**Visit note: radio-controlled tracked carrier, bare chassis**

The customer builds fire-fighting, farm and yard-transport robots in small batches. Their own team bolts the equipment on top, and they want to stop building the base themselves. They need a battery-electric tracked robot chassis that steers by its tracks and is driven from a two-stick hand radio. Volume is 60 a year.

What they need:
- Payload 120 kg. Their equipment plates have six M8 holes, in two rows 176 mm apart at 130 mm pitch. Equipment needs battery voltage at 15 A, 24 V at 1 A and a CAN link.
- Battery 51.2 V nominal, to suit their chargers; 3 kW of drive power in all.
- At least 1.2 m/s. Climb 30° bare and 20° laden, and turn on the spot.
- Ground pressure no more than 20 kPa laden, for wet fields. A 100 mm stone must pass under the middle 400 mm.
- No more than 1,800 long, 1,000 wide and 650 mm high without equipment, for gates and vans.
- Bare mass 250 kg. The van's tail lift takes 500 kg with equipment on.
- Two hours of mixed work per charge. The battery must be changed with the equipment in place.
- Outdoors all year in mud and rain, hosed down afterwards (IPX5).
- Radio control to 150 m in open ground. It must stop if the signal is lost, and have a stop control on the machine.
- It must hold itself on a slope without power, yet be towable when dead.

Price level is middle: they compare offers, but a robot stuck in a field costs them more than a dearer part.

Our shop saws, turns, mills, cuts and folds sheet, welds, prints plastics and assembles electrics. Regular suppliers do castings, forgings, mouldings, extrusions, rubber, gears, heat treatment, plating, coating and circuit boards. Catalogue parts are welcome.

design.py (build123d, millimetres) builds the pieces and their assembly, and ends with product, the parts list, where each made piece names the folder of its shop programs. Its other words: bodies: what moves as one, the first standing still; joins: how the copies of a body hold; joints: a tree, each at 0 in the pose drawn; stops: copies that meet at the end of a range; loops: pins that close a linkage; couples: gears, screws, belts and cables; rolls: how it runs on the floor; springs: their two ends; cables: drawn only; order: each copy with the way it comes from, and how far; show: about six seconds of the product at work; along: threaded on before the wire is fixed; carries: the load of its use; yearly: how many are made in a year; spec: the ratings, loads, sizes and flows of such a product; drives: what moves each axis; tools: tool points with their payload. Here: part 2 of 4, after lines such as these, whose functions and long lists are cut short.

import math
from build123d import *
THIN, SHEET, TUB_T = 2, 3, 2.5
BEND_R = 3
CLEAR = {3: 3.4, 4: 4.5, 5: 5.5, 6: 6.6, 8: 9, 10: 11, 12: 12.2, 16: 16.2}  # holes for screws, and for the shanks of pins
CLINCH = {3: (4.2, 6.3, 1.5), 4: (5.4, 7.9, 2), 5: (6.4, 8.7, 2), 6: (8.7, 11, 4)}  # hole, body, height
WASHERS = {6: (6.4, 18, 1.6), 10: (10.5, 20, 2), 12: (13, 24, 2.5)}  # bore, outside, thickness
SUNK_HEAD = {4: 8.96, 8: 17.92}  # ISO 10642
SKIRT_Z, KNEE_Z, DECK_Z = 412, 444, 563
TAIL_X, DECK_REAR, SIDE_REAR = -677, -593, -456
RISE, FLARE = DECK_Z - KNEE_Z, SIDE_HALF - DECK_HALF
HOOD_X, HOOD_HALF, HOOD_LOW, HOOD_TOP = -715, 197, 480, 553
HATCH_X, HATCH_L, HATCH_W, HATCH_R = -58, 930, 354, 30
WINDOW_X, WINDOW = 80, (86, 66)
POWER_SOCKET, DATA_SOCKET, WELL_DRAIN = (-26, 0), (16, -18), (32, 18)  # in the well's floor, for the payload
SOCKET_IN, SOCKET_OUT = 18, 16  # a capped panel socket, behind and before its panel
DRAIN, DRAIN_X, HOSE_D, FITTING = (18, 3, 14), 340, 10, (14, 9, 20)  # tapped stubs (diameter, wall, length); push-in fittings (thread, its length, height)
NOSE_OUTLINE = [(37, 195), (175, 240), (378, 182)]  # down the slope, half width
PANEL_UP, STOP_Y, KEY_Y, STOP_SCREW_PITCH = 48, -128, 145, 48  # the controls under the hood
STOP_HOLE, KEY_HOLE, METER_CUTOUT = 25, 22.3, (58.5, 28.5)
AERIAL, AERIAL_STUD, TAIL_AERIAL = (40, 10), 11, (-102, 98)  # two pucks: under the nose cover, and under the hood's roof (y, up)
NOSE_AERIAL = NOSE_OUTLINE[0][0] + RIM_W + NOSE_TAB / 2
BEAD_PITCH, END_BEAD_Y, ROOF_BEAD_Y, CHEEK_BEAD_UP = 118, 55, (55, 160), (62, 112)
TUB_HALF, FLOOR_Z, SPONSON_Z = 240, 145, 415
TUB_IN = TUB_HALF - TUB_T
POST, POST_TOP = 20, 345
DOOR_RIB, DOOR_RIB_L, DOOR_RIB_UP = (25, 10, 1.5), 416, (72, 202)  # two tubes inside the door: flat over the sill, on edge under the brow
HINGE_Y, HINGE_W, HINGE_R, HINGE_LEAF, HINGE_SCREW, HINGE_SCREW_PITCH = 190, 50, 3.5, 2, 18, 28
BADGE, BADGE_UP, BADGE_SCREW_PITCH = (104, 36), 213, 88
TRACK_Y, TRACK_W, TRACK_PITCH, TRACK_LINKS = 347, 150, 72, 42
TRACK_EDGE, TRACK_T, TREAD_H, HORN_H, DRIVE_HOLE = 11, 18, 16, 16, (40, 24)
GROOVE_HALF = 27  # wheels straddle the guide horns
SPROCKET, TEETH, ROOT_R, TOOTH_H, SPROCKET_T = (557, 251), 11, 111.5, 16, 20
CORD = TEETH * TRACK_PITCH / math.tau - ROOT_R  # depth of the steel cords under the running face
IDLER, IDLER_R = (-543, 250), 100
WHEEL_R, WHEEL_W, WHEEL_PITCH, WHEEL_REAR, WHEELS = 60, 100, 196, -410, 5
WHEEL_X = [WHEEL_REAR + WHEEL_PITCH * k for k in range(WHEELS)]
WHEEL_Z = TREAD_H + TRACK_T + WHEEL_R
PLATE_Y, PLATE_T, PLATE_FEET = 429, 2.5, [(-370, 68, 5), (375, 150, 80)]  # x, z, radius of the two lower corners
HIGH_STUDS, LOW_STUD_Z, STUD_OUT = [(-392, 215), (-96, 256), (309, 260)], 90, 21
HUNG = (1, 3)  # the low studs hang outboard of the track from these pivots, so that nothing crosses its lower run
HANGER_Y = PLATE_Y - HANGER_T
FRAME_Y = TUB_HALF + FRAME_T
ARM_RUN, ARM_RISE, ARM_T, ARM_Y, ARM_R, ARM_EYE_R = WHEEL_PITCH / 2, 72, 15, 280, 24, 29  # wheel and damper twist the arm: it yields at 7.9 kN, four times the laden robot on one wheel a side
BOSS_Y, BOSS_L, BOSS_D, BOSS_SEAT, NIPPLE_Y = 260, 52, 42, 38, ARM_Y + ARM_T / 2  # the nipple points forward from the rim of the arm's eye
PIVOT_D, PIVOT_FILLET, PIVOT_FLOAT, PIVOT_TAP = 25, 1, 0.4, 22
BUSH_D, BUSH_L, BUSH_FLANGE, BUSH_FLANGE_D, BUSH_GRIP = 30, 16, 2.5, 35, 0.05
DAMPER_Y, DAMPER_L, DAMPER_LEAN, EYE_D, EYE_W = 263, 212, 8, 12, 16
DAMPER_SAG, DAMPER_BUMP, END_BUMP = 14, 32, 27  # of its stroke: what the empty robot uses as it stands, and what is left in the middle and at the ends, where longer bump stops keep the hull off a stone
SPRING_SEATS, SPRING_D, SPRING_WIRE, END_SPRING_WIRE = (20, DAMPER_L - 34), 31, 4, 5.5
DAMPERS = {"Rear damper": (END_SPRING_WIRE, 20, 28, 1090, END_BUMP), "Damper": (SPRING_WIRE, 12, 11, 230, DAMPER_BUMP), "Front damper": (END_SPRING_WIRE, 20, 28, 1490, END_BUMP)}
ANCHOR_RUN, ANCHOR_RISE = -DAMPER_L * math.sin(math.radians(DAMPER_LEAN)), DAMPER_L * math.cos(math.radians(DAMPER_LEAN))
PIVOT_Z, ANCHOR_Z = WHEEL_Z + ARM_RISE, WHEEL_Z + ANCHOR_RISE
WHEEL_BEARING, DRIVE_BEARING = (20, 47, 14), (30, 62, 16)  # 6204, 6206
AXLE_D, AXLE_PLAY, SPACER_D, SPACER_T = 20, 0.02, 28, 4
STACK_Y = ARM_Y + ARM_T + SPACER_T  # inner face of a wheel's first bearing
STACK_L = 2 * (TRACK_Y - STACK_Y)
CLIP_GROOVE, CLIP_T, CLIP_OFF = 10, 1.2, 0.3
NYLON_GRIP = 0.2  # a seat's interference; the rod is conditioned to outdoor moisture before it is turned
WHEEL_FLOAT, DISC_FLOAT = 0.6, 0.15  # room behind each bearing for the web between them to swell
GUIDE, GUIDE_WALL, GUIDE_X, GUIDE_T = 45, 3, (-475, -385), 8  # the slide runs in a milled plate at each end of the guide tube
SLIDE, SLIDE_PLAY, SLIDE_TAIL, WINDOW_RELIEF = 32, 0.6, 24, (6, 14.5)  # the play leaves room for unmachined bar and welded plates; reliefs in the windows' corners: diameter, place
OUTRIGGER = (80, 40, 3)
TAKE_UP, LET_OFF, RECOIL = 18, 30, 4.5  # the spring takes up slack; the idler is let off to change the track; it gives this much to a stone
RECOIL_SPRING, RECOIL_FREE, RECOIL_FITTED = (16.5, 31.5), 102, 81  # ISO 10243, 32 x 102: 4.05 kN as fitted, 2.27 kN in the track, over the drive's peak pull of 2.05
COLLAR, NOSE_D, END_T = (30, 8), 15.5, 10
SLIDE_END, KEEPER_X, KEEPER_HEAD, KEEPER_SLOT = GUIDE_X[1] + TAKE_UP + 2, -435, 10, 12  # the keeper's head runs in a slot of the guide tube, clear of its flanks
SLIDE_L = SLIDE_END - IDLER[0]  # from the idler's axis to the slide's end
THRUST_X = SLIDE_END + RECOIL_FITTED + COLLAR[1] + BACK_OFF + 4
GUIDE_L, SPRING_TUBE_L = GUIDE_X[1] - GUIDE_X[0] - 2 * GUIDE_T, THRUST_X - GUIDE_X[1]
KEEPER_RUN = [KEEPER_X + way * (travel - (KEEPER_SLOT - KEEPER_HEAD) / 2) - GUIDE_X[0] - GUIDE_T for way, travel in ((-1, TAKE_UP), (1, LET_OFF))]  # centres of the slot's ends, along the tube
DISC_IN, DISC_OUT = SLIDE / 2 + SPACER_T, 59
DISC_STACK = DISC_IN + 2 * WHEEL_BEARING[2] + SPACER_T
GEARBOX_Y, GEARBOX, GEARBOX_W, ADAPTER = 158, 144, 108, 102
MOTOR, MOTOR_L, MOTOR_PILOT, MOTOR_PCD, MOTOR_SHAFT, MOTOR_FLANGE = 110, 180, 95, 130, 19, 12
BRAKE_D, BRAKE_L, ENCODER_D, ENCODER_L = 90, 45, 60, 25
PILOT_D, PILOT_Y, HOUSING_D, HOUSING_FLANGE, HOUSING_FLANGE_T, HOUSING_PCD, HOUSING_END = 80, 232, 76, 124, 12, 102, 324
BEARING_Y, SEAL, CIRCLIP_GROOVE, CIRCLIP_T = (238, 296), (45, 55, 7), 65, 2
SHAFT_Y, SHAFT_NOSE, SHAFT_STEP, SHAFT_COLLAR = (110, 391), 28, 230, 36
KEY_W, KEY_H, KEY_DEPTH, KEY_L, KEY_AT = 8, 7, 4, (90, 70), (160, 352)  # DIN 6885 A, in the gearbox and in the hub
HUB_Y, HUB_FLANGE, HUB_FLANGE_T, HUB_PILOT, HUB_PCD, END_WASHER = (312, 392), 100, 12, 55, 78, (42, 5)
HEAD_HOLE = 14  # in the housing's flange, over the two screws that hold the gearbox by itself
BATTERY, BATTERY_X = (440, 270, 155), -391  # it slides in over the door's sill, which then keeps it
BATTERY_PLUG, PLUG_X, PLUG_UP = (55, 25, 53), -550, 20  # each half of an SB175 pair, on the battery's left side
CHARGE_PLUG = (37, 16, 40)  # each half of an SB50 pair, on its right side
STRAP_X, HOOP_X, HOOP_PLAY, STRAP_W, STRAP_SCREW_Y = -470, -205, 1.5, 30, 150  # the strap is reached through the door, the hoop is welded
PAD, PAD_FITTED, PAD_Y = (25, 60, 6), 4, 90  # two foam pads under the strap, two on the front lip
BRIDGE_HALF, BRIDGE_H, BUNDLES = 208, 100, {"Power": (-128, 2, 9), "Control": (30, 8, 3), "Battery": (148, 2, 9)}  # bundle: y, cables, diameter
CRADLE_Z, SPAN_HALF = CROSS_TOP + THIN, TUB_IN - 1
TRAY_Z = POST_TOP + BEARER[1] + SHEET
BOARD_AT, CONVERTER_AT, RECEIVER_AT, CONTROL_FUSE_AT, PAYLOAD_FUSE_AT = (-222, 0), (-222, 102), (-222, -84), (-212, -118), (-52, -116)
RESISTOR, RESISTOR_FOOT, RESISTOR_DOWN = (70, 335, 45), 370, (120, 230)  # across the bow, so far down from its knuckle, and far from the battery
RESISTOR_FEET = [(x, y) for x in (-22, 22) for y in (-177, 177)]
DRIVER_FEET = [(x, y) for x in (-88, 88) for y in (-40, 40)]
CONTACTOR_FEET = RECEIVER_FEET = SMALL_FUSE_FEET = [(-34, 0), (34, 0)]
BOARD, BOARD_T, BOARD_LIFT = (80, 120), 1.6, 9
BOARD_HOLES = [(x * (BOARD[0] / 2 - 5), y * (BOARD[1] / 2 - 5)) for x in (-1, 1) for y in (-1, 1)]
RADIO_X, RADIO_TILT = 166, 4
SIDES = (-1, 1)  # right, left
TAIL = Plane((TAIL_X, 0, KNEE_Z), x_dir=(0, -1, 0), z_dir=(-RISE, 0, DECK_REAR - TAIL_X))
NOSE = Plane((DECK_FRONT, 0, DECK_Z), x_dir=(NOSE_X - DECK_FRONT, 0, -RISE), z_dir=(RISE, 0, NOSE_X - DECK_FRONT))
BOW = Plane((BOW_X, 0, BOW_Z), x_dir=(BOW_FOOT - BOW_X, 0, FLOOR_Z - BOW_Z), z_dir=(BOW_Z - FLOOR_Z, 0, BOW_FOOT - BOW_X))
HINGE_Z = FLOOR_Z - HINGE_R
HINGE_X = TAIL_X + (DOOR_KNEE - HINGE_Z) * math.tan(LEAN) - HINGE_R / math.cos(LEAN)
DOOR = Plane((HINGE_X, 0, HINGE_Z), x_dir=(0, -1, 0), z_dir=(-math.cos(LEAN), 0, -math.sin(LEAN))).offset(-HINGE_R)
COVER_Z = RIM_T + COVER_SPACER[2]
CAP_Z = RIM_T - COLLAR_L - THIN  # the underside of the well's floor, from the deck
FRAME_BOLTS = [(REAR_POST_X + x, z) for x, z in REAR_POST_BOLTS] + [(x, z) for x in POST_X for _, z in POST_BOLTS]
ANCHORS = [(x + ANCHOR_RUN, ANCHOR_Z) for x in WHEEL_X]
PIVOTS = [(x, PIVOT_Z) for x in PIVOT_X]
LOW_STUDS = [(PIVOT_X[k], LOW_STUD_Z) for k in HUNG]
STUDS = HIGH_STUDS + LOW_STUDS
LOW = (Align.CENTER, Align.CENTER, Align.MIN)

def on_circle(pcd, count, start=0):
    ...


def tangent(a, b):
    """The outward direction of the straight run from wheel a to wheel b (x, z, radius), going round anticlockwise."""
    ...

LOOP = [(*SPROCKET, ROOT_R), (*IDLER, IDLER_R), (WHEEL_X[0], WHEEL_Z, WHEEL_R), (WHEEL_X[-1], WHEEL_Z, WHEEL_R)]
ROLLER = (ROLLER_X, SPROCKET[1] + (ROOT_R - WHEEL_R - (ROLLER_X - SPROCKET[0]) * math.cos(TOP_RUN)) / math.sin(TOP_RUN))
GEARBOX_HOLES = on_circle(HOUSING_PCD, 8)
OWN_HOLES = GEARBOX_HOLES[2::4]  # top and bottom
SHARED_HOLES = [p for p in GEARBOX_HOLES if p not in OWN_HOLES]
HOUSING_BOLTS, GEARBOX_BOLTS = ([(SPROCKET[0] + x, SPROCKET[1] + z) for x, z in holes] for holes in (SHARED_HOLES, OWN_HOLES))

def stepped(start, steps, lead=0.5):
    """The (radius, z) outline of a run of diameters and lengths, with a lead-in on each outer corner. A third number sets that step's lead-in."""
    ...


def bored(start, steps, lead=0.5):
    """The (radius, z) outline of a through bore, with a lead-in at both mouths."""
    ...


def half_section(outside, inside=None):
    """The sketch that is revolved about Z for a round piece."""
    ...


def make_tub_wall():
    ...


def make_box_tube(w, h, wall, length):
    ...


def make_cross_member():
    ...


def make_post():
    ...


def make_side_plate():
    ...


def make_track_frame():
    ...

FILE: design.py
def make_outrigger():
    return make_box_tube(*OUTRIGGER, TRACK_Y - GUIDE / 2 - FRAME_Y)


def make_guide_tube():
    with BuildPart() as tube:
        add(make_box_tube(GUIDE, GUIDE, GUIDE_WALL, GUIDE_L))
        with BuildSketch(Plane.YZ):
            SlotCenterPoint((0, sum(KEEPER_RUN) / 2), (0, KEEPER_RUN[1]), KEEPER_SLOT)
        extrude(amount=GUIDE, mode=Mode.SUBTRACT)
    return tube.part


def make_guide_blank(window):
    with BuildPart() as blank:
        with BuildSketch():
            RectangleRounded(GUIDE + 3, GUIDE + 3, 5)
            Rectangle(window, window, mode=Mode.SUBTRACT)
        extrude(amount=GUIDE_T)
    return blank.part


def make_guide_plate():
    """The two of a side are welded on over a mandrel, which keeps their windows in line."""
    with BuildPart() as plate:
        add(make_guide_blank(SLIDE + SLIDE_PLAY))
        with GridLocations(2 * WINDOW_RELIEF[1], 2 * WINDOW_RELIEF[1], 2, 2):
            Hole(WINDOW_RELIEF[0] / 2)
    return plate.part


def make_spring_tube():
    return make_box_tube(GUIDE, GUIDE, GUIDE_WALL, SPRING_TUBE_L)


def make_thrust_plate():
    with BuildPart() as plate:
        with BuildSketch():
            RectangleRounded(GUIDE + 7, GUIDE + 7, 6)
            Circle(16 / 2, mode=Mode.SUBTRACT)
        extrude(amount=END_T)
    return plate.part


KEEPER_HOLE = 20


def make_idler_slide():
    """Bright square bar; the keeper's hole is on the side +Y."""
    with BuildPart() as slide:
        with BuildSketch(Plane.YZ.offset(-SLIDE_TAIL)):
            Rectangle(SLIDE, SLIDE)
        extrude(amount=SLIDE_TAIL + SLIDE_L)
        with Locations(Plane.XZ):
            Hole(AXLE_D / 2)
        with Locations(Plane.ZX.offset(SLIDE / 2)), Locations((0, KEEPER_X - IDLER[0])):
            Hole(6 / 2, KEEPER_HOLE)
    return slide.part


def make_swing_arm():
    with BuildPart() as arm:
        with BuildSketch():
            add(band([(0, 0, ARM_R), (ARM_RUN, ARM_RISE, ARM_EYE_R)]))
            Circle(AXLE_D / 2, mode=Mode.SUBTRACT)
            with Locations((ARM_RUN, ARM_RISE)):
                Circle((BOSS_SEAT + 0.2) / 2, mode=Mode.SUBTRACT)
        extrude(amount=ARM_T)
        with BuildSketch(Plane.YZ.offset(ARM_RUN)), Locations((ARM_RISE, ARM_T / 2)):
            Circle(6 / 2)  # for the grease nipple
        extrude(amount=ARM_EYE_R, mode=Mode.SUBTRACT)
    return arm.part


# Outlines of the turned pieces; z is the distance from the robot's middle plane unless the piece is used in several places.
JOURNAL, EYE_PIN = AXLE_D - AXLE_PLAY, EYE_D - 0.05
EYE_IN, EYE_OUT = DAMPER_Y - EYE_W / 2 - CLIP_OFF, DAMPER_Y + EYE_W / 2 + CLIP_OFF
STUB, CLIP_END = 28, 3  # threaded end that goes through the frame; land beyond an E-clip
AXLE_END = [(JOURNAL, STACK_L - 1), (12, 22, 1)]
PIVOT_ROOT = BOSS_Y - BUSH_FLANGE
PIVOT_END = BOSS_Y + BOSS_L + BUSH_FLANGE + PIVOT_FLOAT


def hexagon(flats, length):
    """A step that is left as hexagon bar, with its corners broken."""
    return (flats * 1.155, length, min(flats * 0.09, length / 3))


HEX_BAR = {"pivot pin": 36, "damper pin": 19, "road axle": 27, "roller axle": 27, "idler axle": 24, "standoff": 17, "low standoff": 19}
PIVOT_PIN = stepped(FRAME_Y - STUB, [(16, STUB, 1.2), hexagon(HEX_BAR["pivot pin"], PIVOT_ROOT - FRAME_Y), (PIVOT_D - 0.05, PIVOT_END - PIVOT_ROOT)])
DAMPER_PIN = stepped(FRAME_Y - STUB, [(12, STUB, 1), hexagon(HEX_BAR["damper pin"], EYE_IN - FRAME_Y), (EYE_PIN, EYE_OUT - EYE_IN, 0), (CLIP_GROOVE, CLIP_T + 0.05, 0), (EYE_PIN, CLIP_END - 0.5, 0)]) + [(EYE_PIN / 2 - 0.5, EYE_OUT + CLIP_T + 0.05 + CLIP_END)]
ROAD_AXLE = [(EYE_PIN / 2 - 0.5, EYE_IN - CLIP_T - 0.05 - CLIP_END)] + stepped(EYE_IN - CLIP_T - 0.05 - CLIP_END + 0.5, [(EYE_PIN, CLIP_END - 0.5, 0), (CLIP_GROOVE, CLIP_T + 0.05, 0), (EYE_PIN, EYE_OUT - EYE_IN, 0), hexagon(HEX_BAR["road axle"], ARM_Y - EYE_OUT), (JOURNAL, STACK_Y - ARM_Y + STACK_L - 1), AXLE_END[1]])
ROLLER_AXLE = stepped(FRAME_Y - STUB, [(12, STUB, 1), hexagon(HEX_BAR["roller axle"], STACK_Y - FRAME_Y), *AXLE_END])
IDLER_AXLE = stepped(-DISC_STACK - 6, [hexagon(HEX_BAR["idler axle"], 6), (JOURNAL, 2 * DISC_STACK - 1), AXLE_END[1]])
STANDOFF = stepped(FRAME_Y - STUB, [(12, STUB, 1), hexagon(HEX_BAR["standoff"], PLATE_Y - FRAME_Y), (12, STUD_OUT, 1)])
LOW_STANDOFF = stepped(PIVOT_END + SPACER_T - 20, [(12, 20, 1), hexagon(HEX_BAR["low standoff"], HANGER_Y - PIVOT_END - SPACER_T)])
PIVOT_WASHER = stepped(0, [(BUSH_FLANGE_D + 1, SPACER_T)], 0.3), bored(0, [(WASHERS[12][0], SPACER_T)], 0.5)  # sits on the whole end of the journal
ARM_BOSS = stepped(BOSS_Y, [(BOSS_D, ARM_Y - BOSS_Y), (BOSS_SEAT, BOSS_Y + BOSS_L - ARM_Y)]), bored(BOSS_Y, [(BUSH_D, BOSS_L)])
SPACER_RING = stepped(0, [(SPACER_D, SPACER_T)], 0.3), bored(0, [(AXLE_D + 0.2, SPACER_T)], 0.5)
AXLE_WASHER = SPACER_RING[0], bored(0, [(WASHERS[12][0], SPACER_T)], 0.5)  # thick, as it bridges the bearing's bore
SPACER_TUBE = stepped(0, [(SPACER_D - 2, STACK_L - 2 * WHEEL_BEARING[2])], 0.3), bored(0, [(AXLE_D + 1, STACK_L - 2 * WHEEL_BEARING[2])], 0.5)
END_DISC = stepped(0, [END_WASHER]), bored(0, [(CLEAR[10], END_WASHER[1])])
SEAT_D, SEAT_L, WEB_BORE = WHEEL_BEARING[1] - NYLON_GRIP, (WHEEL_W - STACK_L) / 2 + WHEEL_BEARING[2] + WHEEL_FLOAT, 40
TYRE_W = WHEEL_W / 2 - GROOVE_HALF
ROAD_WHEEL = (stepped(-WHEEL_W / 2, [(2 * WHEEL_R, TYRE_W, 2), (2 * (WHEEL_R - HORN_H - 8), 2 * GROOVE_HALF), (2 * WHEEL_R, TYRE_W, 2)]),
              bored(-WHEEL_W / 2, [(SEAT_D, SEAT_L), (WEB_BORE, WHEEL_W - 2 * SEAT_L), (SEAT_D, SEAT_L)], 1))
IDLER_DISC = (stepped(DISC_IN, [(64, GROOVE_HALF - DISC_IN), (2 * IDLER_R, DISC_OUT - GROOVE_HALF, 2)]),
              bored(DISC_IN, [(SEAT_D, WHEEL_BEARING[2] + DISC_FLOAT), (WEB_BORE, SPACER_T - 2 * DISC_FLOAT), (SEAT_D, DISC_OUT - DISC_IN - WHEEL_BEARING[2] - SPACER_T + DISC_FLOAT)], 1))
SQUARE, SQUARE_L, LOCK_L = 11, 18, 34  # spanner square and lock nut's thread on the tension screw
COLLAR_Z = SLIDE_END + RECOIL_FITTED + COLLAR[1] - THRUST_X  # from the thrust plate
TENSION_SCREW = stepped(SLIDE_END + RECOIL - THRUST_X, [(NOSE_D, RECOIL_FITTED - RECOIL, 1), COLLAR, (16, END_T + LOCK_L - COLLAR_Z, 1), (13, SQUARE_L)])
DRIVE_SHAFT = stepped(SHAFT_Y[0], [(SHAFT_NOSE - 0.01, SHAFT_STEP - SHAFT_Y[0], 1), (DRIVE_BEARING[0] + 0.01, BEARING_Y[0] + DRIVE_BEARING[2] - SHAFT_STEP), (SHAFT_COLLAR, BEARING_Y[1] - BEARING_Y[0] - DRIVE_BEARING[2]),
                                   (DRIVE_BEARING[0] + 0.01, DRIVE_BEARING[2], 0), (DRIVE_BEARING[0] - 0.02, SHAFT_Y[1] - HUB_Y[0], 1)])
HOUSING_BORE = DRIVE_BEARING[1] + 0.02  # the outer rings stand still, and slide in
BEARING_HOUSING = (stepped(PILOT_Y, [(PILOT_D - 0.03, FRAME_Y - PILOT_Y, 1), (HOUSING_FLANGE, HOUSING_FLANGE_T, 1), (HOUSING_D, HOUSING_END - FRAME_Y - HOUSING_FLANGE_T, 1)]),
                   bored(PILOT_Y, [(HOUSING_BORE, BEARING_Y[0] - CIRCLIP_T - 0.15 - PILOT_Y), (CIRCLIP_GROOVE, CIRCLIP_T + 0.15), (HOUSING_BORE, HUB_Y[0] - BEARING_Y[0]), (SEAL[1], HOUSING_END - HUB_Y[0])], 1))
SLEEVE_L = BEARING_Y[1] - BEARING_Y[0] - DRIVE_BEARING[2] - 0.1
BEARING_SLEEVE = stepped(0, [(61, SLEEVE_L)], 0.3), bored(0, [(56, SLEEVE_L)], 0.3)  # between the outer rings: the push that seats them passes no ball
SPROCKET_Y = TRACK_Y - SPROCKET_T / 2
SPROCKET_HUB = (stepped(HUB_Y[0], [(SEAL[0], SPROCKET_Y - HUB_FLANGE_T - HUB_Y[0], 2.5), (HUB_FLANGE, HUB_FLANGE_T, 1), (HUB_PILOT - 0.1, HUB_Y[1] - SPROCKET_Y, 1)]),
                bored(HUB_Y[0], [(DRIVE_BEARING[0], HUB_Y[1] - HUB_Y[0])]))
KEYWAY_TO = DRIVE_BEARING[0] / 2 + 3.3


def make_round(outside, inside=None):
    with BuildPart() as piece:
        revolve(half_section(outside, inside), Axis.Z)
    return piece.part


def make_from_hexagon(outline, flats):
    with BuildPart() as pin:
        revolve(half_section(outline), Axis.Z)
        with BuildSketch(Plane.XY.offset(outline[0][1])):
            RegularPolygon(flats / 2, 6, major_radius=False)
        extrude(amount=outline[-1][1] - outline[0][1], mode=Mode.INTERSECT)
    return pin.part


def make_pivot_pin():
    with BuildPart() as pin:
        add(make_from_hexagon(PIVOT_PIN, HEX_BAR["pivot pin"]))
        fillet(pin.edges().filter_by(GeomType.CIRCLE).filter_by_position(Axis.Z, PIVOT_ROOT - 0.01, PIVOT_ROOT + 0.01).sort_by(SortBy.RADIUS)[0], PIVOT_FILLET)
        with Locations((0, 0, PIVOT_END)):
            Hole(12 / 2, PIVOT_TAP + 4)
    return pin.part


def make_pivot_washer():
    return make_round(*PIVOT_WASHER)


def make_low_standoff():
    with BuildPart() as standoff:
        add(make_from_hexagon(LOW_STANDOFF, HEX_BAR["low standoff"]))
        with Locations((0, 0, HANGER_Y)):
            Hole(8 / 2, PIVOT_TAP)
    return standoff.part


def make_damper_pin():
    return make_from_hexagon(DAMPER_PIN, HEX_BAR["damper pin"])


def make_road_axle():
    return make_from_hexagon(ROAD_AXLE, HEX_BAR["road axle"])


def make_roller_axle():
    return make_from_hexagon(ROLLER_AXLE, HEX_BAR["roller axle"])


def make_idler_axle():
    return make_from_hexagon(IDLER_AXLE, HEX_BAR["idler axle"])


def make_standoff():
    return make_from_hexagon(STANDOFF, HEX_BAR["standoff"])


def make_arm_boss():
    with BuildPart() as boss:
        revolve(half_section(*ARM_BOSS), Axis.Z)
        with BuildSketch(Plane.YZ), Locations((0, NIPPLE_Y)):
            Circle(6 / 2)  # grease enters between the bushes, and drives water and grit out at both ends
        extrude(amount=BOSS_SEAT, mode=Mode.SUBTRACT)
    return boss.part


def make_grease_nipple():
    with BuildPart() as nipple:
        add(make_from_hexagon(stepped(-5.5, [(6, 5.5), hexagon(7, 3), (4.5, 3), (6.5, 4, 1.5)]), 7))
    return nipple.part


def make_spacer_ring():
    return make_round(*SPACER_RING)


def make_axle_washer():
    return make_round(*AXLE_WASHER)


def make_spacer_tube():
    return make_round(*SPACER_TUBE)


def make_bearing_sleeve():
    return make_round(*BEARING_SLEEVE)


def make_end_washer():
    return make_round(*END_DISC)


def make_road_wheel():
    return make_round(*ROAD_WHEEL)


def make_idler_disc():
    return make_round(*IDLER_DISC)


def make_tension_screw():
    with BuildPart() as screw:
        revolve(half_section(TENSION_SCREW), Axis.Z)
        with BuildSketch(Plane.XY.offset(END_T + LOCK_L + 2)):
            Circle(SQUARE)
            Rectangle(SQUARE, SQUARE, mode=Mode.SUBTRACT)
        extrude(amount=SQUARE_L, mode=Mode.SUBTRACT)
    return screw.part


def make_bush():
    """Flanged sintered bronze bush; its mouth clears the fillet of the pin."""
    inside = bored(-BUSH_FLANGE, [(PIVOT_D, BUSH_L)], PIVOT_FILLET)
    return make_round(stepped(-BUSH_FLANGE, [(BUSH_FLANGE_D, BUSH_FLANGE, 0), (BUSH_D + BUSH_GRIP, BUSH_L - BUSH_FLANGE)]), inside)


DAMPER_END, DAMPER_ROD, DAMPER_TUBE, DAMPER_GLAND, PISTON_L = 130, 8, 19, 8, 20


def make_damper_body():
    """Upper eye, spring seat and cylinder; the eye's axis is Y and the rod leaves toward -Z."""
    with BuildPart() as body:
        revolve(half_section(stepped(-DAMPER_END, [(DAMPER_TUBE, DAMPER_END - SPRING_SEATS[0]), (SPRING_D + 1, 4), (14, SPRING_SEATS[0] - 4 - EYE_D * 0.7)])), Axis.Z)
        Cylinder(EYE_D, EYE_W, rotation=(90, 0, 0))
        Cylinder(EYE_D / 2, EYE_W, rotation=(90, 0, 0), mode=Mode.SUBTRACT)
        revolve(half_section(stepped(-DAMPER_END, [(DAMPER_ROD + 0.06, DAMPER_GLAND), (16, DAMPER_SAG + PISTON_L + DAMPER_BUMP + 30)], 0)), Axis.Z, mode=Mode.SUBTRACT)
    return body.part


def make_damper_rod(bump):
    """Lower eye, spring seat, rubber bump stop, rod and piston. A rubber ring under the piston meets the cylinder's end at full droop."""
    foot = DAMPER_L - EYE_D * 0.7
    with BuildPart() as rod:
        revolve(half_section(stepped(-foot, [(14, foot - SPRING_SEATS[1] - 4), (SPRING_D + 1, 4), (DAMPER_TUBE, SPRING_SEATS[1] - DAMPER_END - bump), (DAMPER_ROD, bump + DAMPER_GLAND + DAMPER_SAG), (14, 5), (15.94, PISTON_L - 5)])), Axis.Z)
        with Locations((0, 0, -DAMPER_L)):
            Cylinder(EYE_D, EYE_W, rotation=(90, 0, 0))
            Cylinder(EYE_D / 2, EYE_W, rotation=(90, 0, 0), mode=Mode.SUBTRACT)
    return rod.part


def make_ring(bore, outside, width):
    with BuildPart() as ring:
        Cylinder(outside / 2, width, align=LOW)
        Hole(bore / 2)
    return ring.part


def make_damper_spring(wire):
    return make_ring(SPRING_D - 2 * wire, SPRING_D, SPRING_SEATS[1] - SPRING_SEATS[0])


# Track and drive


def band(wheels, grow=0):
    """The face inside a band that lies round wheels (x, z, radius), listed anticlockwise."""
    edges = []
    for before, wheel, after in zip(wheels[-1:] + wheels, wheels, wheels[1:] + wheels[:1]):
        rim = lambda w, a: Vector(w[0], w[1]) + Vector(math.cos(a), math.sin(a)) * (w[2] + grow)
        start, end = tangent(before, wheel), tangent(wheel, after)
        edges += [Edge.make_three_point_arc(rim(wheel, start), rim(wheel, start + (end - start) % math.tau / 2), rim(wheel, end)), Edge.make_line(rim(wheel, end), rim(after, end))]
    return Face(Wire(edges))


def track_places(shift):
    """A plane on the running face at each pitch, counted from the sprocket's foremost tooth: x is the way that the track runs, z points out."""
    places, runs = [], []
    for before, wheel, after in zip(LOOP[-1:] + LOOP, LOOP, LOOP[1:] + LOOP[:1]):
        start, end = tangent(before, wheel), tangent(wheel, after)
        runs += [(wheel, start, (end - start) % math.tau * (wheel[2] + CORD), True), (wheel, end, math.sqrt(math.dist(wheel[:2], after[:2]) ** 2 - (wheel[2] - after[2]) ** 2), False)]
    whole = sum(run[2] for run in runs)
    for k in range(TRACK_LINKS):
        s = (-runs[0][1] % math.tau * (ROOT_R + CORD) + k * whole / TRACK_LINKS - shift) % whole
        for (x, z, r), angle, length, curved in runs:
            if s < length:
                break
            s -= length
        angle += s / (r + CORD) * curved
        out, on = Vector(math.cos(angle), math.sin(angle)), Vector(-math.sin(angle), math.cos(angle))
        places.append(Plane(Vector(x, z) + out * r + on * s * (not curved), x_dir=-on, z_dir=out))
    return places


def make_track():
    """Catalogue rubber track: crowned carcass, a chevron lug over each core, two guide horns on it, and drive holes between."""
    edge, lag, sunk = TRACK_W / 2 - 0.5, 13, 4
    foot = [(31, 18), (0, 49), (0, edge), (-28, edge), (-28, 44), (-2, 18)]
    crest = [(23, 15), (-7, 45), (-7, edge - 24), (-21, edge - 24), (-21, 42), (6, 15)]
    chevron = lambda half, z: Face(Wire.make_polygon([(x, y, z) for x, y in half] + [(x, -y, z) for x, y in half[::-1]]))
    with BuildPart() as lug:
        loft([chevron(foot, sunk), chevron(crest, TRACK_T + TREAD_H)], ruled=True)
    with BuildPart() as horns:
        for s in SIDES:
            with BuildSketch(Plane.XY.offset(3)), Locations((0, s * (DRIVE_HOLE[1] / 2 + 7))):
                Rectangle(26, 13)
            with BuildSketch(Plane.XY.offset(-HORN_H)), Locations((0, s * (DRIVE_HOLE[1] / 2 + 7))):
                Rectangle(12, 8)
            loft(ruled=True)
    with BuildPart() as carcass:
        extrude(band(LOOP, TRACK_T), TRACK_W / 2, both=True)
        for k in (0, -1):
            side = carcass.faces().sort_by(Axis.Z)[k]
            chamfer(side.edges(), TRACK_T - TRACK_EDGE, 4 * (TRACK_T - TRACK_EDGE), reference=side)
        extrude(band(LOOP), TRACK_W, both=True, mode=Mode.SUBTRACT)
    outline = extrude(band(LOOP, TRACK_T + TREAD_H), TRACK_W, both=True)
    lugs = [place * lug.part for place in track_places(TRACK_PITCH / 2 - lag)]
    with BuildPart() as track:
        add([carcass.part, *[one & outline if one.bounding_box().min.Y < -0.01 else one for one in lugs], *[place * horns.part for place in track_places(TRACK_PITCH / 2)]], clean=False)
        add([place * Pos(0, 0, -6) * Box(*DRIVE_HOLE, TRACK_T + 7, align=LOW, mode=Mode.PRIVATE) for place in track_places(0)], clean=False, mode=Mode.SUBTRACT)
    return track.part

def make_sprocket():
    root, tip = DRIVE_HOLE[0] / 2 - 4, 6
    with BuildPart() as sprocket:
        with BuildSketch() as tooth:
            with BuildLine():
                foot = math.sqrt(ROOT_R**2 - root**2)
                RadiusArc((foot, -root), (ROOT_R + TOOTH_H, -tip), -40)
                Line((ROOT_R + TOOTH_H, -tip), (ROOT_R + TOOTH_H, tip))
                RadiusArc((ROOT_R + TOOTH_H, tip), (foot, root), -40)
                Line((foot, root), (foot, -root))
            make_face()
        with BuildSketch() as outline:
            Circle(ROOT_R)
            with PolarLocations(0, TEETH):
                add(tooth.sketch)
            fillet(outline.vertices().filter_by(lambda v: abs(math.hypot(v.X, v.Y) - ROOT_R) < 0.01), 3)
            Circle(HUB_PILOT / 2, mode=Mode.SUBTRACT)
            with Locations(on_circle(HUB_PCD, 6, 30)):
                Circle(CLEAR[8] / 2, mode=Mode.SUBTRACT)
            with PolarLocations(74, 7):
                Circle(24, mode=Mode.SUBTRACT)
        extrude(outline.sketch, SPROCKET_T)
    return sprocket.part


def make_sprocket_hub():
    with BuildPart() as hub:
        revolve(half_section(*SPROCKET_HUB), Axis.Z)
        with Locations(on_circle(HUB_PCD, 6, 30)):
            Hole(8 / 2, 2 * HUB_Y[1])
        with Locations((0, 0, HUB_Y[0])):
            Box(KEYWAY_TO, KEY_W, HUB_Y[1] - HUB_Y[0], align=(Align.MIN, Align.CENTER, Align.MIN), mode=Mode.SUBTRACT)
    return hub.part


KEY_FLOORS = (SHAFT_NOSE / 2 - KEY_DEPTH, DRIVE_BEARING[0] / 2 - KEY_DEPTH)
END_BOLT_DEPTH = 26


def make_drive_shaft():
    with BuildPart() as shaft:
        revolve(half_section(DRIVE_SHAFT), Axis.Z)
        for floor, length, z in zip(KEY_FLOORS, KEY_L, KEY_AT):
            with BuildSketch(Plane.YZ.offset(floor)), Locations((0, z)):
                SlotOverall(length, KEY_W, rotation=90)
            extrude(amount=KEY_H, mode=Mode.SUBTRACT)
        with Locations((0, 0, SHAFT_Y[1])):
            Hole(10 / 2, END_BOLT_DEPTH)
    return shaft.part


def make_key(length):
    with BuildPart() as key:
        with BuildSketch(Plane.YZ):
            SlotOverall(length, KEY_W, rotation=90)
        extrude(amount=KEY_H)
    return key.part


def make_bearing_housing():
    with BuildPart() as housing:
        revolve(half_section(*BEARING_HOUSING), Axis.Z)
        for d, places in ((CLEAR[8], SHARED_HOLES), (HEAD_HOLE, OWN_HOLES)):
            with Locations(places):
                Hole(d / 2, 2 * HOUSING_END)
    return housing.part


# The gearbox is drawn about its output: Z outboard from its middle, the motor toward -X. The motor points along +Z from its flange.
GEARBOX_FACE = TUB_IN - GEARBOX_Y
CROWN_R, PINION_R, SLEEVE_D, INPUT_D = 58, 9, 45, 35


def make_gearbox_case():
    with BuildPart() as case:
        with BuildSketch():
            RectangleRounded(GEARBOX, GEARBOX, 24)
        extrude(amount=GEARBOX_W / 2, both=True)
        Cylinder(HOUSING_FLANGE / 2, GEARBOX_FACE, align=LOW)
        with BuildSketch(Plane.YZ.offset(-ADAPTER)):
            RectangleRounded(MOTOR, GEARBOX_W, 6)
        extrude(amount=ADAPTER - GEARBOX / 2 + 20)
        Cylinder(CROWN_R + 4, 70, mode=Mode.SUBTRACT)
        Hole((SLEEVE_D + 0.06) / 2)
        with Locations((0, 0, GEARBOX_FACE)):
            Hole(PILOT_D / 2, TUB_IN - PILOT_Y + 1)
            with Locations(GEARBOX_HOLES):
                Hole(8 / 2, 22)
        with Locations(Plane.ZY.offset(ADAPTER)):
            Hole(MOTOR_PILOT / 2, 4)
            Hole((INPUT_D + 0.06) / 2, ADAPTER - CROWN_R + 10)
            with Locations(on_circle(MOTOR_PCD, 4, 45)):
                Hole(8 / 2, 18)
        with BuildSketch(Plane.YZ.offset(24.9 - ADAPTER)):
            Circle(INPUT_D / 2 + 4.5)  # room for the pinion's thrust collar
        extrude(amount=6.2, mode=Mode.SUBTRACT)
    return case.part


def make_gearbox_output():
    """Hollow shaft and crown wheel; the teeth aren't drawn."""
    with BuildPart() as output:
        Cylinder(SLEEVE_D / 2, GEARBOX_W)
        with Locations((0, 0, -34.9)):
            Cylinder(CROWN_R, 34.9 - PINION_R - 0.5, align=LOW)
            Cylinder(SLEEVE_D / 2 + 5, 69.8, align=LOW)
        revolve(half_section(bored(-GEARBOX_W / 2, [(SHAFT_NOSE, GEARBOX_W)], 1.5)), Axis.Z, mode=Mode.SUBTRACT)
        Box(SHAFT_NOSE / 2 + 3.3, KEY_W + 0.04, GEARBOX_W, align=(Align.MIN, Align.CENTER, Align.CENTER), mode=Mode.SUBTRACT)
    return output.part


def make_gearbox_input():
    """Pinion shaft with the keyed bore for the motor, along +Z from the motor's flange."""
    with BuildPart() as pinion:
        revolve(half_section(stepped(5, [(INPUT_D, 20), (INPUT_D + 8, 6), (INPUT_D, 8), (2 * PINION_R, ADAPTER - 39 - SLEEVE_D / 2 - 8)])), Axis.Z)
        Cylinder(MOTOR_SHAFT / 2, 36, align=LOW, mode=Mode.SUBTRACT)
        Box(MOTOR_SHAFT / 2 + 2.8, 6, 36, align=(Align.MIN, Align.CENTER, Align.MIN), mode=Mode.SUBTRACT)
    return pinion.part


MOTOR_PLUG_Z, PLUG_H = (-MOTOR_L + 35, -MOTOR_L - BRAKE_L + 12, -MOTOR_L - BRAKE_L - ENCODER_L / 2), 12
RELEASE_Z, RELEASE_L, RELEASE_Y, ANCHOR_T = -MOTOR_L - 9, 118, 22, 3  # the hand release: its cross pin from the motor's axis, and its cable to either side


def make_motor_stator():
    """Frame with its windings, end shields and power socket."""
    with BuildPart() as stator:
        with BuildSketch() as frame:
            Rectangle(MOTOR, MOTOR)
            chamfer(frame.vertices(), 30)
        extrude(amount=-MOTOR_L)
        with BuildSketch():
            RectangleRounded(MOTOR, MOTOR, 6)
            with Locations(on_circle(MOTOR_PCD, 4, 45)):
                Circle(CLEAR[8] / 2, mode=Mode.SUBTRACT)
        extrude(amount=-MOTOR_FLANGE)
        Cylinder((MOTOR_PILOT - 0.03) / 2, 3, align=LOW)
        with Locations(Plane.YZ.offset(MOTOR / 2)), Locations((0, MOTOR_PLUG_Z[0])):
            Cylinder(13, PLUG_H, align=LOW)
        revolve(half_section(stepped(-MOTOR_L, [(20.06, 20), (57, MOTOR_L - 40), (20.06, 23)], 0)), Axis.Z, mode=Mode.SUBTRACT)
    return stator.part


def make_motor_rotor():
    """Shaft with its magnets, key, brake disc and encoder disc."""
    with BuildPart() as rotor:
        revolve(half_section(stepped(-MOTOR_L - BRAKE_L - 12, [(40, 2), (10, 10), (14, 32), (70, 6), (20, 27.1), (56, MOTOR_L - 40.2), (20, 24.1), (MOTOR_SHAFT, 31)], 0)), Axis.Z)
        with Locations((0, 0, 8)):
            Box(MOTOR_SHAFT / 2 + 2.5, 6, 25, align=(Align.MIN, Align.CENTER, Align.MIN))
    return rotor.part


def make_motor_brake():
    """With its socket, and the sprung hand release for towing: lever, cross pin, anchor for a Bowden cable, and the switch that the lever opens."""
    tail = -MOTOR_L - BRAKE_L
    with BuildPart() as brake:
        with Locations((0, 0, tail)):
            Cylinder(BRAKE_D / 2, BRAKE_L, align=LOW)
        with Locations(Plane.YZ.offset(BRAKE_D / 2 - 2)), Locations((0, MOTOR_PLUG_Z[1])):
            Cylinder(7, PLUG_H + 2, align=LOW)
        with Locations(Plane.YZ.offset(BRAKE_D / 2 - 2)), Locations((0, RELEASE_Z)):
            Cylinder(4, RELEASE_L - BRAKE_D / 2 + 2, align=LOW)
            with Locations((12, 0, -3)):
                Box(12, 10, 20, align=LOW)
        with Locations((RELEASE_L, 0, RELEASE_Z)):
            Cylinder(4.5, 2 * RELEASE_Y + 10, rotation=(90, 0, 0))
        with BuildSketch(Plane.XY.offset(tail)):
            with Locations((BRAKE_D / 2 - 10, 0)):
                Rectangle(RELEASE_L - BRAKE_D / 2 + 18, 2 * RELEASE_Y + 16, align=(Align.MIN, Align.CENTER))
            with Locations([(RELEASE_L, s * RELEASE_Y) for s in SIDES]):
                Circle(CLEAR[5] / 2, mode=Mode.SUBTRACT)
        extrude(amount=ANCHOR_T)
        revolve(half_section(stepped(tail, [(16, 31.7), (72, BRAKE_L - 31.7)], 0)), Axis.Z, mode=Mode.SUBTRACT)
    return brake.part


def make_motor_encoder():
    with BuildPart() as encoder:
        with Locations((0, 0, -MOTOR_L - BRAKE_L - ENCODER_L)):
            Cylinder(ENCODER_D / 2, ENCODER_L, align=LOW)
        with Locations(Plane.YZ.offset(ENCODER_D / 2 - 2)), Locations((0, MOTOR_PLUG_Z[2])):
            Cylinder(8, PLUG_H + 2, align=LOW)
        with Locations((0, 0, -MOTOR_L - BRAKE_L - 13)):
            Cylinder(23, 13, align=LOW, mode=Mode.SUBTRACT)
    return encoder.part


# Electrics and radio
POLE_H, FOOT_T = 14, 4
DRIVER_H, DRIVER_POLES = 48, {"plus": (-62, -24), "minus": (-62, 24), "signal": (-28, 0), "resistor": (2, 0), "motor": (34, 0), "encoder": (66, 0)}
FUSE_H, BUS_H, CONTACTOR_H, CONVERTER_H, RECEIVER_H = 30, 20, 58, 32, 14
FUSE_POLES, BUS_POLES, RESISTOR_POLES = [(0, -30), (0, 30)], [(0, y) for y in (-36, -12, 12, 36)], [(0, 62), (0, 40)]  # a resistor's winding, and its thermostat
CONTACTOR_POLES, CONVERTER_POLES, RECEIVER_POLES = [(-14, 0), (14, 0), (0, 19)], [(-25, -22), (-25, 22), (25, 0)], [(17, 0), (-17, 0), (0, 0)]
STOP_DEPTH, STOP_POLE, STOP_AUX, KEY_DEPTH_IN, METER_DEPTH = 80, 22, 5, 42, 16
PULL_DEPTH, PULL_OUT, PULL_BAR, VENT_STUD = 50, 27, (9, 44), 9  # the brake release: its body behind the panel, and its T-handle before it, which comes out 18


def make_module(size, foot, feet, poles, pole_d=12):
    """A bought unit on a screwed foot, with its terminals or sockets on top."""
    with BuildPart() as module:
        with BuildSketch():
            RectangleRounded(*foot, 4)
            with Locations(feet):
                Circle(CLEAR[4] / 2, mode=Mode.SUBTRACT)
        extrude(amount=FOOT_T)
        with BuildSketch():
            RectangleRounded(*size[:2], min(size[:2]) / 8)
        extrude(amount=size[2])
        with Locations([(x, y, size[2]) for x, y in poles]):
            Cylinder(pole_d / 2, POLE_H, align=LOW)
    return module.part


def make_motor_driver():
    with BuildPart() as driver:
        add(make_module((160, 110, DRIVER_H), (190, 110), DRIVER_FEET, DRIVER_POLES.values(), 18))
        with Locations([(0, s * 55, 26) for s in SIDES]), GridLocations(10, 0, 13, 1):
            Box(6, 24, 44, mode=Mode.SUBTRACT)  # cooling fins
    return driver.part


def make_brake_resistor():
    width, length, high = RESISTOR
    with BuildPart() as resistor:
        add(make_module(RESISTOR, (width, RESISTOR_FOOT), RESISTOR_FEET, RESISTOR_POLES))
        with Locations([(s * width / 2, 0, z) for s in SIDES for z in range(FOOT_T + 6, high - 4, 9)]):
            Box(16, length, 5, mode=Mode.SUBTRACT)  # cooling fins
    return resistor.part


def make_contactor():
    with BuildPart() as contactor:
        with BuildSketch():
            SlotOverall(82, 24)
            with Locations(CONTACTOR_FEET):
                Circle(CLEAR[4] / 2, mode=Mode.SUBTRACT)
        extrude(amount=FOOT_T)
        Cylinder(27, CONTACTOR_H, align=LOW)
        with Locations([(x, y, CONTACTOR_H) for x, y in CONTACTOR_POLES]):
            Cylinder(6, POLE_H, align=LOW)
    return contactor.part


def make_aerial():
    """Puck with its sealed foot on z = 0; the coaxial lead leaves through the stud."""
    r, high = AERIAL[0] / 2, AERIAL[1]
    return make_round([(6, -AERIAL_STUD), (6, 0), (r, 0), (r, high - 5), (r - 5, high)])


def make_panel_socket(d):
    """With its thread of that size, its sealed flange on z = 0 and its tethered screw cap."""
    return make_round(stepped(-SOCKET_IN, [(d - 3, SOCKET_IN - 10), (d, 10), (d + 7, 3), (d + 2, 2), (d + 6, SOCKET_OUT - 5, 1.5)]))


def make_hull_vent():
    return make_from_hexagon(stepped(-VENT_STUD, [(12, VENT_STUD), hexagon(17, 3), (16, 3, 1)]), 17)


def make_battery():
    with BuildPart() as battery:
        Box(*BATTERY, align=LOW)
        fillet(battery.edges(), 4)
        with Locations((PLUG_X - BATTERY_X, (BATTERY[1] + BATTERY_PLUG[1]) / 2, PLUG_UP)):
            Box(*BATTERY_PLUG, align=LOW)  # power socket, open upward
        with Locations((PLUG_X - BATTERY_X, -(BATTERY[1] + CHARGE_PLUG[1]) / 2, PLUG_UP)):
            Box(*CHARGE_PLUG, align=LOW)  # charging socket
        with BuildSketch(Plane.XY.offset(100)), Locations((-BATTERY[0] / 2, -20)):
            RectangleRounded(60, 120, 14)  # handle
            RectangleRounded(44, 104, 6, mode=Mode.SUBTRACT)
        extrude(amount=10)
    return battery.part


def make_battery_plug(size):
    with BuildPart() as plug:
        Box(*size, align=LOW)
        fillet(plug.edges().filter_by(Axis.Z), 3)
    return plug.part


def make_controller_board():
    with BuildPart() as board:
        with BuildSketch():
            RectangleRounded(*BOARD, 3)
            with Locations(BOARD_HOLES):
                Circle(3.2 / 2, mode=Mode.SUBTRACT)
        extrude(amount=BOARD_T)
    return board.part


# The controls stand on the tail's outer face, at z = 0.
def make_stop_switch():
    with BuildPart() as switch:
        with BuildSketch(Plane.XY.offset(-THIN)):
            RectangleRounded(76, 50, 6)
        extrude(amount=THIN - STOP_DEPTH)
        with Locations([(s * STOP_POLE, 0, -STOP_DEPTH - POLE_H) for s in SIDES]):
            Cylinder(7, POLE_H, align=LOW)
        with Locations([(s * STOP_AUX, 0, -STOP_DEPTH - POLE_H) for s in SIDES]):
            Cylinder(2.5, POLE_H, align=LOW)  # the auxiliary contact
        revolve(half_section(stepped(-THIN, [(STOP_HOLE - 1, 24), (10, 10)])), Axis.Z)
        with Locations([(s * STOP_SCREW_PITCH / 2, 0, -THIN) for s in SIDES]):
            Hole(5 / 2, 12)
    return switch.part


def make_stop_knob():
    with BuildPart() as knob:
        revolve(half_section([(14, 22), (16, 24), (16, 42), (26, 48), (27.5, 50), (27.5, 62), (26, 65), (22, 67)], [(5, 22), (5, 32), (0, 32), (0, 68)]), Axis.Z)
    return knob.part


def make_key_switch():
    with BuildPart() as switch:
        revolve(half_section(stepped(-KEY_DEPTH_IN, [(19, KEY_DEPTH_IN - 14), (22, 14), (32, 7, 2), (18, 3)])), Axis.Z)
        with BuildSketch(Plane.XZ), Locations((0, 19)):
            RectangleRounded(24, 22, 7)  # the key's bow
            with Locations((0, 5)):
                Circle(2.5, mode=Mode.SUBTRACT)
        extrude(amount=2.5, both=True)
    return switch.part


def make_release_control():
    """The body of a pull control for two Bowden cables, and the stem that the handle is screwed on."""
    return make_round(stepped(-PULL_DEPTH, [(22, PULL_DEPTH - THIN), (12, THIN + 8), (6, PULL_OUT - 14)]))


def make_release_handle():
    with BuildPart() as handle:
        with Locations((0, 0, PULL_OUT)):
            Cylinder(PULL_BAR[0] / 2, PULL_BAR[1], rotation=(0, 90, 0))
        fillet(handle.edges().filter_by(GeomType.CIRCLE), 2)
        revolve(half_section(stepped(PULL_OUT - 15, [(11, 18), (7, 3)])), Axis.Z)  # its hub, and the button that frees the lock
        with Locations((0, 0, PULL_OUT - 15)):
            Cylinder(6 / 2, 9, align=LOW, mode=Mode.SUBTRACT)
    return handle.part


def make_battery_meter():
    with BuildPart() as meter:
        Box(61.5, 33.5, 3, align=LOW)
        with Locations((0, 0, 3)):
            Box(46, 22, 1, mode=Mode.SUBTRACT)
        with Locations((0, 0, -METER_DEPTH)):
            Box(METER_CUTOUT[0] - 7, METER_CUTOUT[1] - 0.4, METER_DEPTH, align=LOW)
        edge = METER_CUTOUT[0] / 2 - 0.1
        for s in SIDES:  # snap arms
            arm = [(edge - 5, -METER_DEPTH), (edge, -METER_DEPTH), (edge, -7), (edge + 0.7, -THIN - 0.6), (edge + 0.7, -THIN), (edge, -THIN), (edge, -0.5), (edge - 1.2, -0.5), (edge - 1.2, 2 - METER_DEPTH), (edge - 5, 2 - METER_DEPTH)]
            extrude(Plane.XZ * Face(Wire.make_polygon([(s * x, z) for x, z in arm])), 5, both=True)
    return meter.part


RADIO_OUTLINE = [(0, 60), (14, 82), (125, 89), (165, 66), (180, 24)]
RADIO_FOOT, RADIO_T, STICK, KNOB, RADIO_FOOT_Y = 14, 42, (104, 47), (160, 16), 57
RADIO_BACK = Plane.XY.offset(RADIO_FOOT).rotated((0, -RADIO_TILT, 0))
RADIO_FACE = RADIO_BACK.offset(RADIO_T)


def make_transmitter():
    """Two-stick hand transmitter, lying on its feet and its wire handle."""
    with BuildPart() as radio:
        with BuildSketch(RADIO_BACK) as outline:
            Polygon(*[(x, -y) for x, y in RADIO_OUTLINE], *RADIO_OUTLINE[::-1], align=None)
            fillet(outline.vertices(), 18)
        extrude(amount=RADIO_T)
        fillet(radio.edges().filter_by(RADIO_BACK), 9)
        with BuildSketch(RADIO_FACE):
            with Locations([(STICK[0], s * STICK[1]) for s in SIDES]):
                Circle(27)
            with Locations((38, 0)):
                RectangleRounded(36, 64, 3)  # display
        extrude(amount=-3, mode=Mode.SUBTRACT)
        with BuildSketch(RADIO_FACE), Locations((38, 0)), GridLocations(14, 88, 2, 2):
            RectangleRounded(9, 12, 3)  # menu buttons
        extrude(amount=1.5)
        for s in SIDES:
            with BuildSketch(Plane.XZ.offset(s * RADIO_FOOT_Y)):
                Polygon((0, 0), (10, 0), (42, RADIO_FOOT + 6), (14, RADIO_FOOT + RADIO_T - 8), (0, RADIO_FOOT + RADIO_T - 8), align=None)  # foot with its gusset
            extrude(amount=4.5, both=True)
            (x0, y0), (x1, y1) = RADIO_OUTLINE[1:3]
            flank = RADIO_BACK.location * Plane((x0, s * y0, RADIO_T / 2), x_dir=(x1 - x0, s * (y1 - y0), 0), z_dir=(y0 - y1, s * (x1 - x0), 0)).location
            with BuildSketch(flank), Locations((32, 0)), GridLocations(11, 0, 3, 1):
                SlotOverall(22, 5, rotation=90)  # grip ribs
            extrude(amount=1)
            if s < 0:
                with Locations(flank), Locations((62, 0)):
                    Hole(4.5, 8)  # trainer socket
        with BuildSketch(RADIO_BACK.location * Plane.YZ.location), Locations((-30, 15)):
            RectangleRounded(12, 6, 1.5)  # USB socket
        extrude(amount=6, mode=Mode.SUBTRACT)
        with BuildSketch(Plane.YZ.offset(156)), Locations((0, 20)):
            RectangleRounded(84, 40, 10)  # handle
            RectangleRounded(76, 32, 6, mode=Mode.SUBTRACT)
        extrude(amount=4)
    return radio.part


def make_transmitter_stick():
    return make_round(stepped(0, [(34, 3, 1), (5, 9), (9, 17, 1)]))


def make_transmitter_knob():
    return make_round(stepped(0, [(13, 4), (10, 10, 1.5)]))


# Standard parts
HEXES = {4: (7, 3.2), 5: (8, 4.7), 12: (18, 10.8), 16: (24, 14.8), 22: (27, 4)}  # nuts: across flats, height
HEX_HEADS, THIN_NUT = {10: (16, 6.4), 12: (18, 7.5)}, 6


def make_screw(d, length, head):
    """head: "cap" ISO 4762, "button" ISO 7380, "hex" ISO 4017 or "sunk" ISO 10642."""
    with BuildPart() as screw:
        revolve(half_section([(d / 2 - d / 10, -length), (d / 2, d / 10 - length), (d / 2, 0)]), Axis.Z)
        if head == "hex":
            add(make_from_hexagon(stepped(0, [hexagon(*HEX_HEADS[d])]), HEX_HEADS[d][0]))
        elif head == "sunk":
            revolve(half_section([(d / 2, (d - SUNK_HEAD[d]) / 2), (SUNK_HEAD[d] / 2, 0)]), Axis.Z)
            with BuildSketch():
                RegularPolygon(d * 5 / 16, 6, major_radius=False)
            extrude(amount=-d * 3 / 8, mode=Mode.SUBTRACT)
        else:
            across = {"cap": {4: 7, 5: 8.5, 6: 10, 8: 13}, "button": {3: 5.7, 5: 9.5, 6: 10.5}}[head][d]
            high = d if head == "cap" else 0.55 * d
            crown = [(across / 2, 0.9 * d), (across / 2 - d / 10, d)] if head == "cap" else [(across / 2, 0.15 * high), (0.44 * across, 0.45 * high), (0.35 * across, 0.75 * high), (0.22 * across, high)]
            revolve(half_section([(across / 2, 0), *crown]), Axis.Z)
            with BuildSketch(Plane.XY.offset(high)):
                RegularPolygon(d * (0.38 if head == "cap" else 0.3), 6, major_radius=False)
            extrude(amount=-high * 0.55, mode=Mode.SUBTRACT)
    return screw.part


def make_nut(d, nylon=True, high=None):
    flats, high = HEXES[d][0], high or HEXES[d][1]
    with BuildPart() as nut:
        add(make_from_hexagon(stepped(0, [hexagon(flats, high)]), flats))
        if nylon:
            with Locations((0, 0, high)):
                Cone(0.47 * flats, 0.4 * flats, 0.3 * d, align=LOW)
        Hole(d / 2)
    return nut.part


def make_clinch_nut(d):
    hole, body, high = CLINCH[d]
    return make_round(stepped(-0.9, [(hole, 0.9), (body, high)], 0), stepped(-0.9, [(d, high + 0.9)], 0))


def make_bearing_ring(size, outer):
    bore, outside, width = size
    land = {20: 28.6, 30: 40.5}[bore]
    if outer:
        return make_round(stepped(0, [(outside, width)], 0.3), stepped(0, [(land + 0.1, width)], 0))
    return make_round(stepped(0, [(land, width)], 0), bored(0, [(bore, width)], 0.5))


def make_e_clip():
    with BuildPart() as clip:
        with BuildSketch():
            Circle(CLIP_GROOVE)
            Circle(CLIP_GROOVE / 2, mode=Mode.SUBTRACT)
            Rectangle(CLIP_GROOVE, 0.86 * CLIP_GROOVE, align=(Align.MIN, Align.CENTER), mode=Mode.SUBTRACT)
        extrude(amount=CLIP_T)
    return clip.part


def make_circlip():
    with BuildPart() as clip:
        add(make_ring(DRIVE_BEARING[1] - 7, CIRCLIP_GROOVE, CIRCLIP_T))
        Box(CIRCLIP_GROOVE, 14, 2 * CIRCLIP_T, align=(Align.MIN, Align.CENTER, Align.CENTER), mode=Mode.SUBTRACT)
    return clip.part


def make_shaft_seal():
    bore, outside, width = SEAL
    return make_round(stepped(0, [(outside, width)]), [(outside / 2 - 2, 0), (outside / 2 - 2, width - 2), (bore / 2 + 2.5, width - 2), (bore / 2 + 2, 2), (bore / 2, 2), (bore / 2, 3), (bore / 2 + 1, width)])


# Places
FLIP = Rot(180, 0, 0)
STATIONS = [(s, x) for s in SIDES for x in WHEEL_X]
DAMPER_STATIONS = {kind: [(s, x) for s in SIDES for x in xs] for kind, xs in zip(DAMPERS, (WHEEL_X[:1], WHEEL_X[1:-1], WHEEL_X[-1:]))}
REAR_DAMPERS, MID_DAMPERS, FRONT_DAMPERS = DAMPER_STATIONS.values()
ROAD = [(s, x, WHEEL_Z) for s, x in STATIONS]
SPOOLS = ROAD + [(s, *ROLLER) for s in SIDES]  # road wheels, then the two top rollers
DISCS = [(s, k) for s in SIDES for k in (-1, 1)]  # inboard and outboard half of each idler
PINS = {name: [(s, *p) for s in SIDES for p in places] for name, places in (("pivot", PIVOTS), ("anchor", ANCHORS), ("stud", STUDS), ("high stud", HIGH_STUDS), ("low stud", LOW_STUDS), ("bolt", FRAME_BOLTS), ("housing", HOUSING_BOLTS), ("gearbox", GEARBOX_BOLTS),
                                                                            ("hung", [PIVOTS[k] for k in HUNG]), ("capped", [p for k, p in enumerate(PIVOTS) if k not in HUNG]))}
INBOARD = PINS["anchor"] + PINS["high stud"] + SPOOLS[-2:]  # pins with an M12 nut on the inboard side


def out(side, x, z, y=0):
    """Z points outboard, y from the middle plane."""
    return Pos(x, side * y, z) * Rot(-90 * side, 0, 0)


def flat(side, y, t, x=0, z=0):
    """An upright plate whose inboard face is y from the middle plane."""
    return Pos(x, side * y + t * (side > 0), z) * Rot(90, 0, 0)


def disc_at(side, k):
    return out(side, *IDLER, TRACK_Y) * (FLIP if k < 0 else Location())


def damper_at(side, x):
    return Pos(x + ANCHOR_RUN, side * DAMPER_Y, ANCHOR_Z) * Rot(0, -DAMPER_LEAN, 0)


def motor_at(side):
    return Plane((SPROCKET[0] - ADAPTER, side * GEARBOX_Y, SPROCKET[1]), x_dir=(0, 0, 1), z_dir=(1, 0, 0)).location


def on_guide(side, x):
    """Z points forward along the tensioner, X outboard."""
    return Plane((x, side * TRACK_Y, IDLER[1]), x_dir=(0, side, 0), z_dir=(1, 0, 0)).location


def stitches(corners):
    """The places of the stitch welds round a polygon that is listed anticlockwise."""
    places = []
    for a, b in zip(map(Vector, corners), map(Vector, corners[1:] + corners[:1])):
        count = round((b - a).length / BEAD_PITCH)
        places += [Plane(a + (b - a) * (k + 0.5) / count, x_dir=a - b, z_dir=(0, 0, 1)).location for k in range(count)]
    return places


def panel_at(y, up=PANEL_UP):
    return TAIL.location * Pos(-y, up)


def on_tray(at, z=0):
    return Pos(*at, TRAY_Z + z)


FIXED_LEAVES = [Pos(HINGE_X, s * HINGE_Y, HINGE_Z) for s in SIDES]
DOOR_LEAVES = [Plane((HINGE_X, s * HINGE_Y, HINGE_Z), x_dir=DOOR.y_dir, z_dir=-DOOR.z_dir).location for s in SIDES]
FLOOR_LEAF_SCREWS, DOOR_LEAF_SCREWS = ([leaf * Pos(HINGE_SCREW, k * HINGE_SCREW_PITCH / 2, HINGE_R) for leaf in leaves for k in (-1, 1)] for leaves in (FIXED_LEAVES, DOOR_LEAVES))
BADGE_AT = DOOR.location * Pos(0, BADGE_UP)
WHEEL_BEARINGS = [out(*p, y) for p in SPOOLS for y in (STACK_Y, STACK_Y + STACK_L - WHEEL_BEARING[2])] + [disc_at(*d) * Pos(0, 0, z) for d in DISCS for z in (DISC_IN, DISC_STACK - WHEEL_BEARING[2])]
DRIVE_BEARINGS = [out(s, *SPROCKET, y) for s in SIDES for y in BEARING_Y]
AXLE_ENDS = [out(*p, STACK_Y + STACK_L) for p in SPOOLS] + [out(s, *IDLER, TRACK_Y + DISC_STACK) for s in SIDES]
BOARD_POSTS = [(BOARD_AT[0] + x, BOARD_AT[1] + y) for x, y in BOARD_HOLES]
CAP_AT = Pos(WINDOW_X, 0, DECK_Z + CAP_Z)
HATCH_BEADS = [Pos(k * BEAD_PITCH, s * HATCH_W / 2) * Rot(Z=90 - 90 * s) for s in SIDES for k in range(-3, 4)] + [Pos(s * HATCH_L / 2, k * END_BEAD_Y) * Rot(Z=-90 * s) for s in SIDES for k in (-1, 1)]
CORNER_BEADS = [Pos(i * (HATCH_L / 2 - HATCH_R), j * (HATCH_W / 2 - HATCH_R)) * Rot(Z=90 * k) for k, (i, j) in enumerate(((1, 1), (-1, 1), (-1, -1), (1, -1)))]
NOSE_BEADS = stitches([(x, -y) for x, y in NOSE_OUTLINE] + NOSE_OUTLINE[::-1])
ROOF_ROOT, ROOF_CORNER = TAIL_X + (HOOD_TOP - KNEE_Z) * (DECK_REAR - TAIL_X) / RISE, 180 - math.degrees(math.atan2(RISE, DECK_REAR - TAIL_X))
AERIALS = [panel_at(*TAIL_AERIAL), NOSE.location * Pos(NOSE_AERIAL, 0)]
STUBS = [CAP_AT * Pos(*WELL_DRAIN, THIN) * FLIP, Pos(DRAIN_X, 0, FLOOR_Z)]
PAYLOAD_POWER, PAYLOAD_DATA = (CAP_AT * Pos(*p, THIN) for p in (POWER_SOCKET, DATA_SOCKET))
UNDER_PANEL = Pos(0, 0, -THIN) * FLIP
IN_BOW = BOW.location * Pos(0, 0, -TUB_T)
RESISTORS = [IN_BOW * Pos(down, 0) * FLIP * Rot(Z=90 + 90 * s) for s, down in zip(SIDES, RESISTOR_DOWN)]
DOOR_RIBS = [DOOR.location * Pos(-DOOR_RIB_L / 2, up, -THIN - depth / 2) * Rot(0, 90, 0) * Rot(Z=turn) for up, depth, turn in zip(DOOR_RIB_UP, (DOOR_RIB[1], DOOR_RIB[0]), (90, 0))]
PLUG_AT = Pos(PLUG_X, (BATTERY[1] + BATTERY_PLUG[1]) / 2, CRADLE_Z + PLUG_UP + BATTERY_PLUG[2])
CHARGE_PLUG_AT = Pos(PLUG_X, -(BATTERY[1] + CHARGE_PLUG[1]) / 2, CRADLE_Z + PLUG_UP + CHARGE_PLUG[2])
LIP_PADS = [Pos(BATTERY_X + BATTERY[0] / 2 + PAD_FITTED, s * PAD_Y, CRADLE_Z + BEND_R + 1 + PAD[0] / 2) * Rot(0, -90, 0) for s in SIDES]
STRAP_PADS = [Pos(STRAP_X, s * PAD_Y, CRADLE_Z + BATTERY[2] + PAD_FITTED) * FLIP for s in SIDES]
BRIDGE_TOP = POST_TOP + BRIDGE_H + SHEET
RADIO = Pos(RADIO_X, 0, DECK_Z + COVER_Z + SHEET)

if __name__ == "__main__":
    tub_wall, cross_member, post, frame, side_plate, track = make_tub_wall(), make_cross_member(), make_post(), make_track_frame(), make_side_plate(), make_track()
    outrigger, guide_tube, guide_plate, spring_tube, thrust_plate = make_outrigger(), make_guide_tube(), make_guide_plate(), make_spring_tube(), make_thrust_plate()
    slide, tension_screw, recoil_spring = make_idler_slide(), make_tension_screw(), make_ring(*RECOIL_SPRING, RECOIL_FITTED)
    arm, boss, bush, wheel, disc, spacer_ring, spacer_tube = make_swing_arm(), make_arm_boss(), make_bush(), make_road_wheel(), make_idler_disc(), make_spacer_ring(), make_spacer_tube()
    pivot_pin, damper_pin, road_axle, roller_axle, idler_axle, standoff = make_pivot_pin(), make_damper_pin(), make_road_axle(), make_roller_axle(), make_idler_axle(), make_standoff()
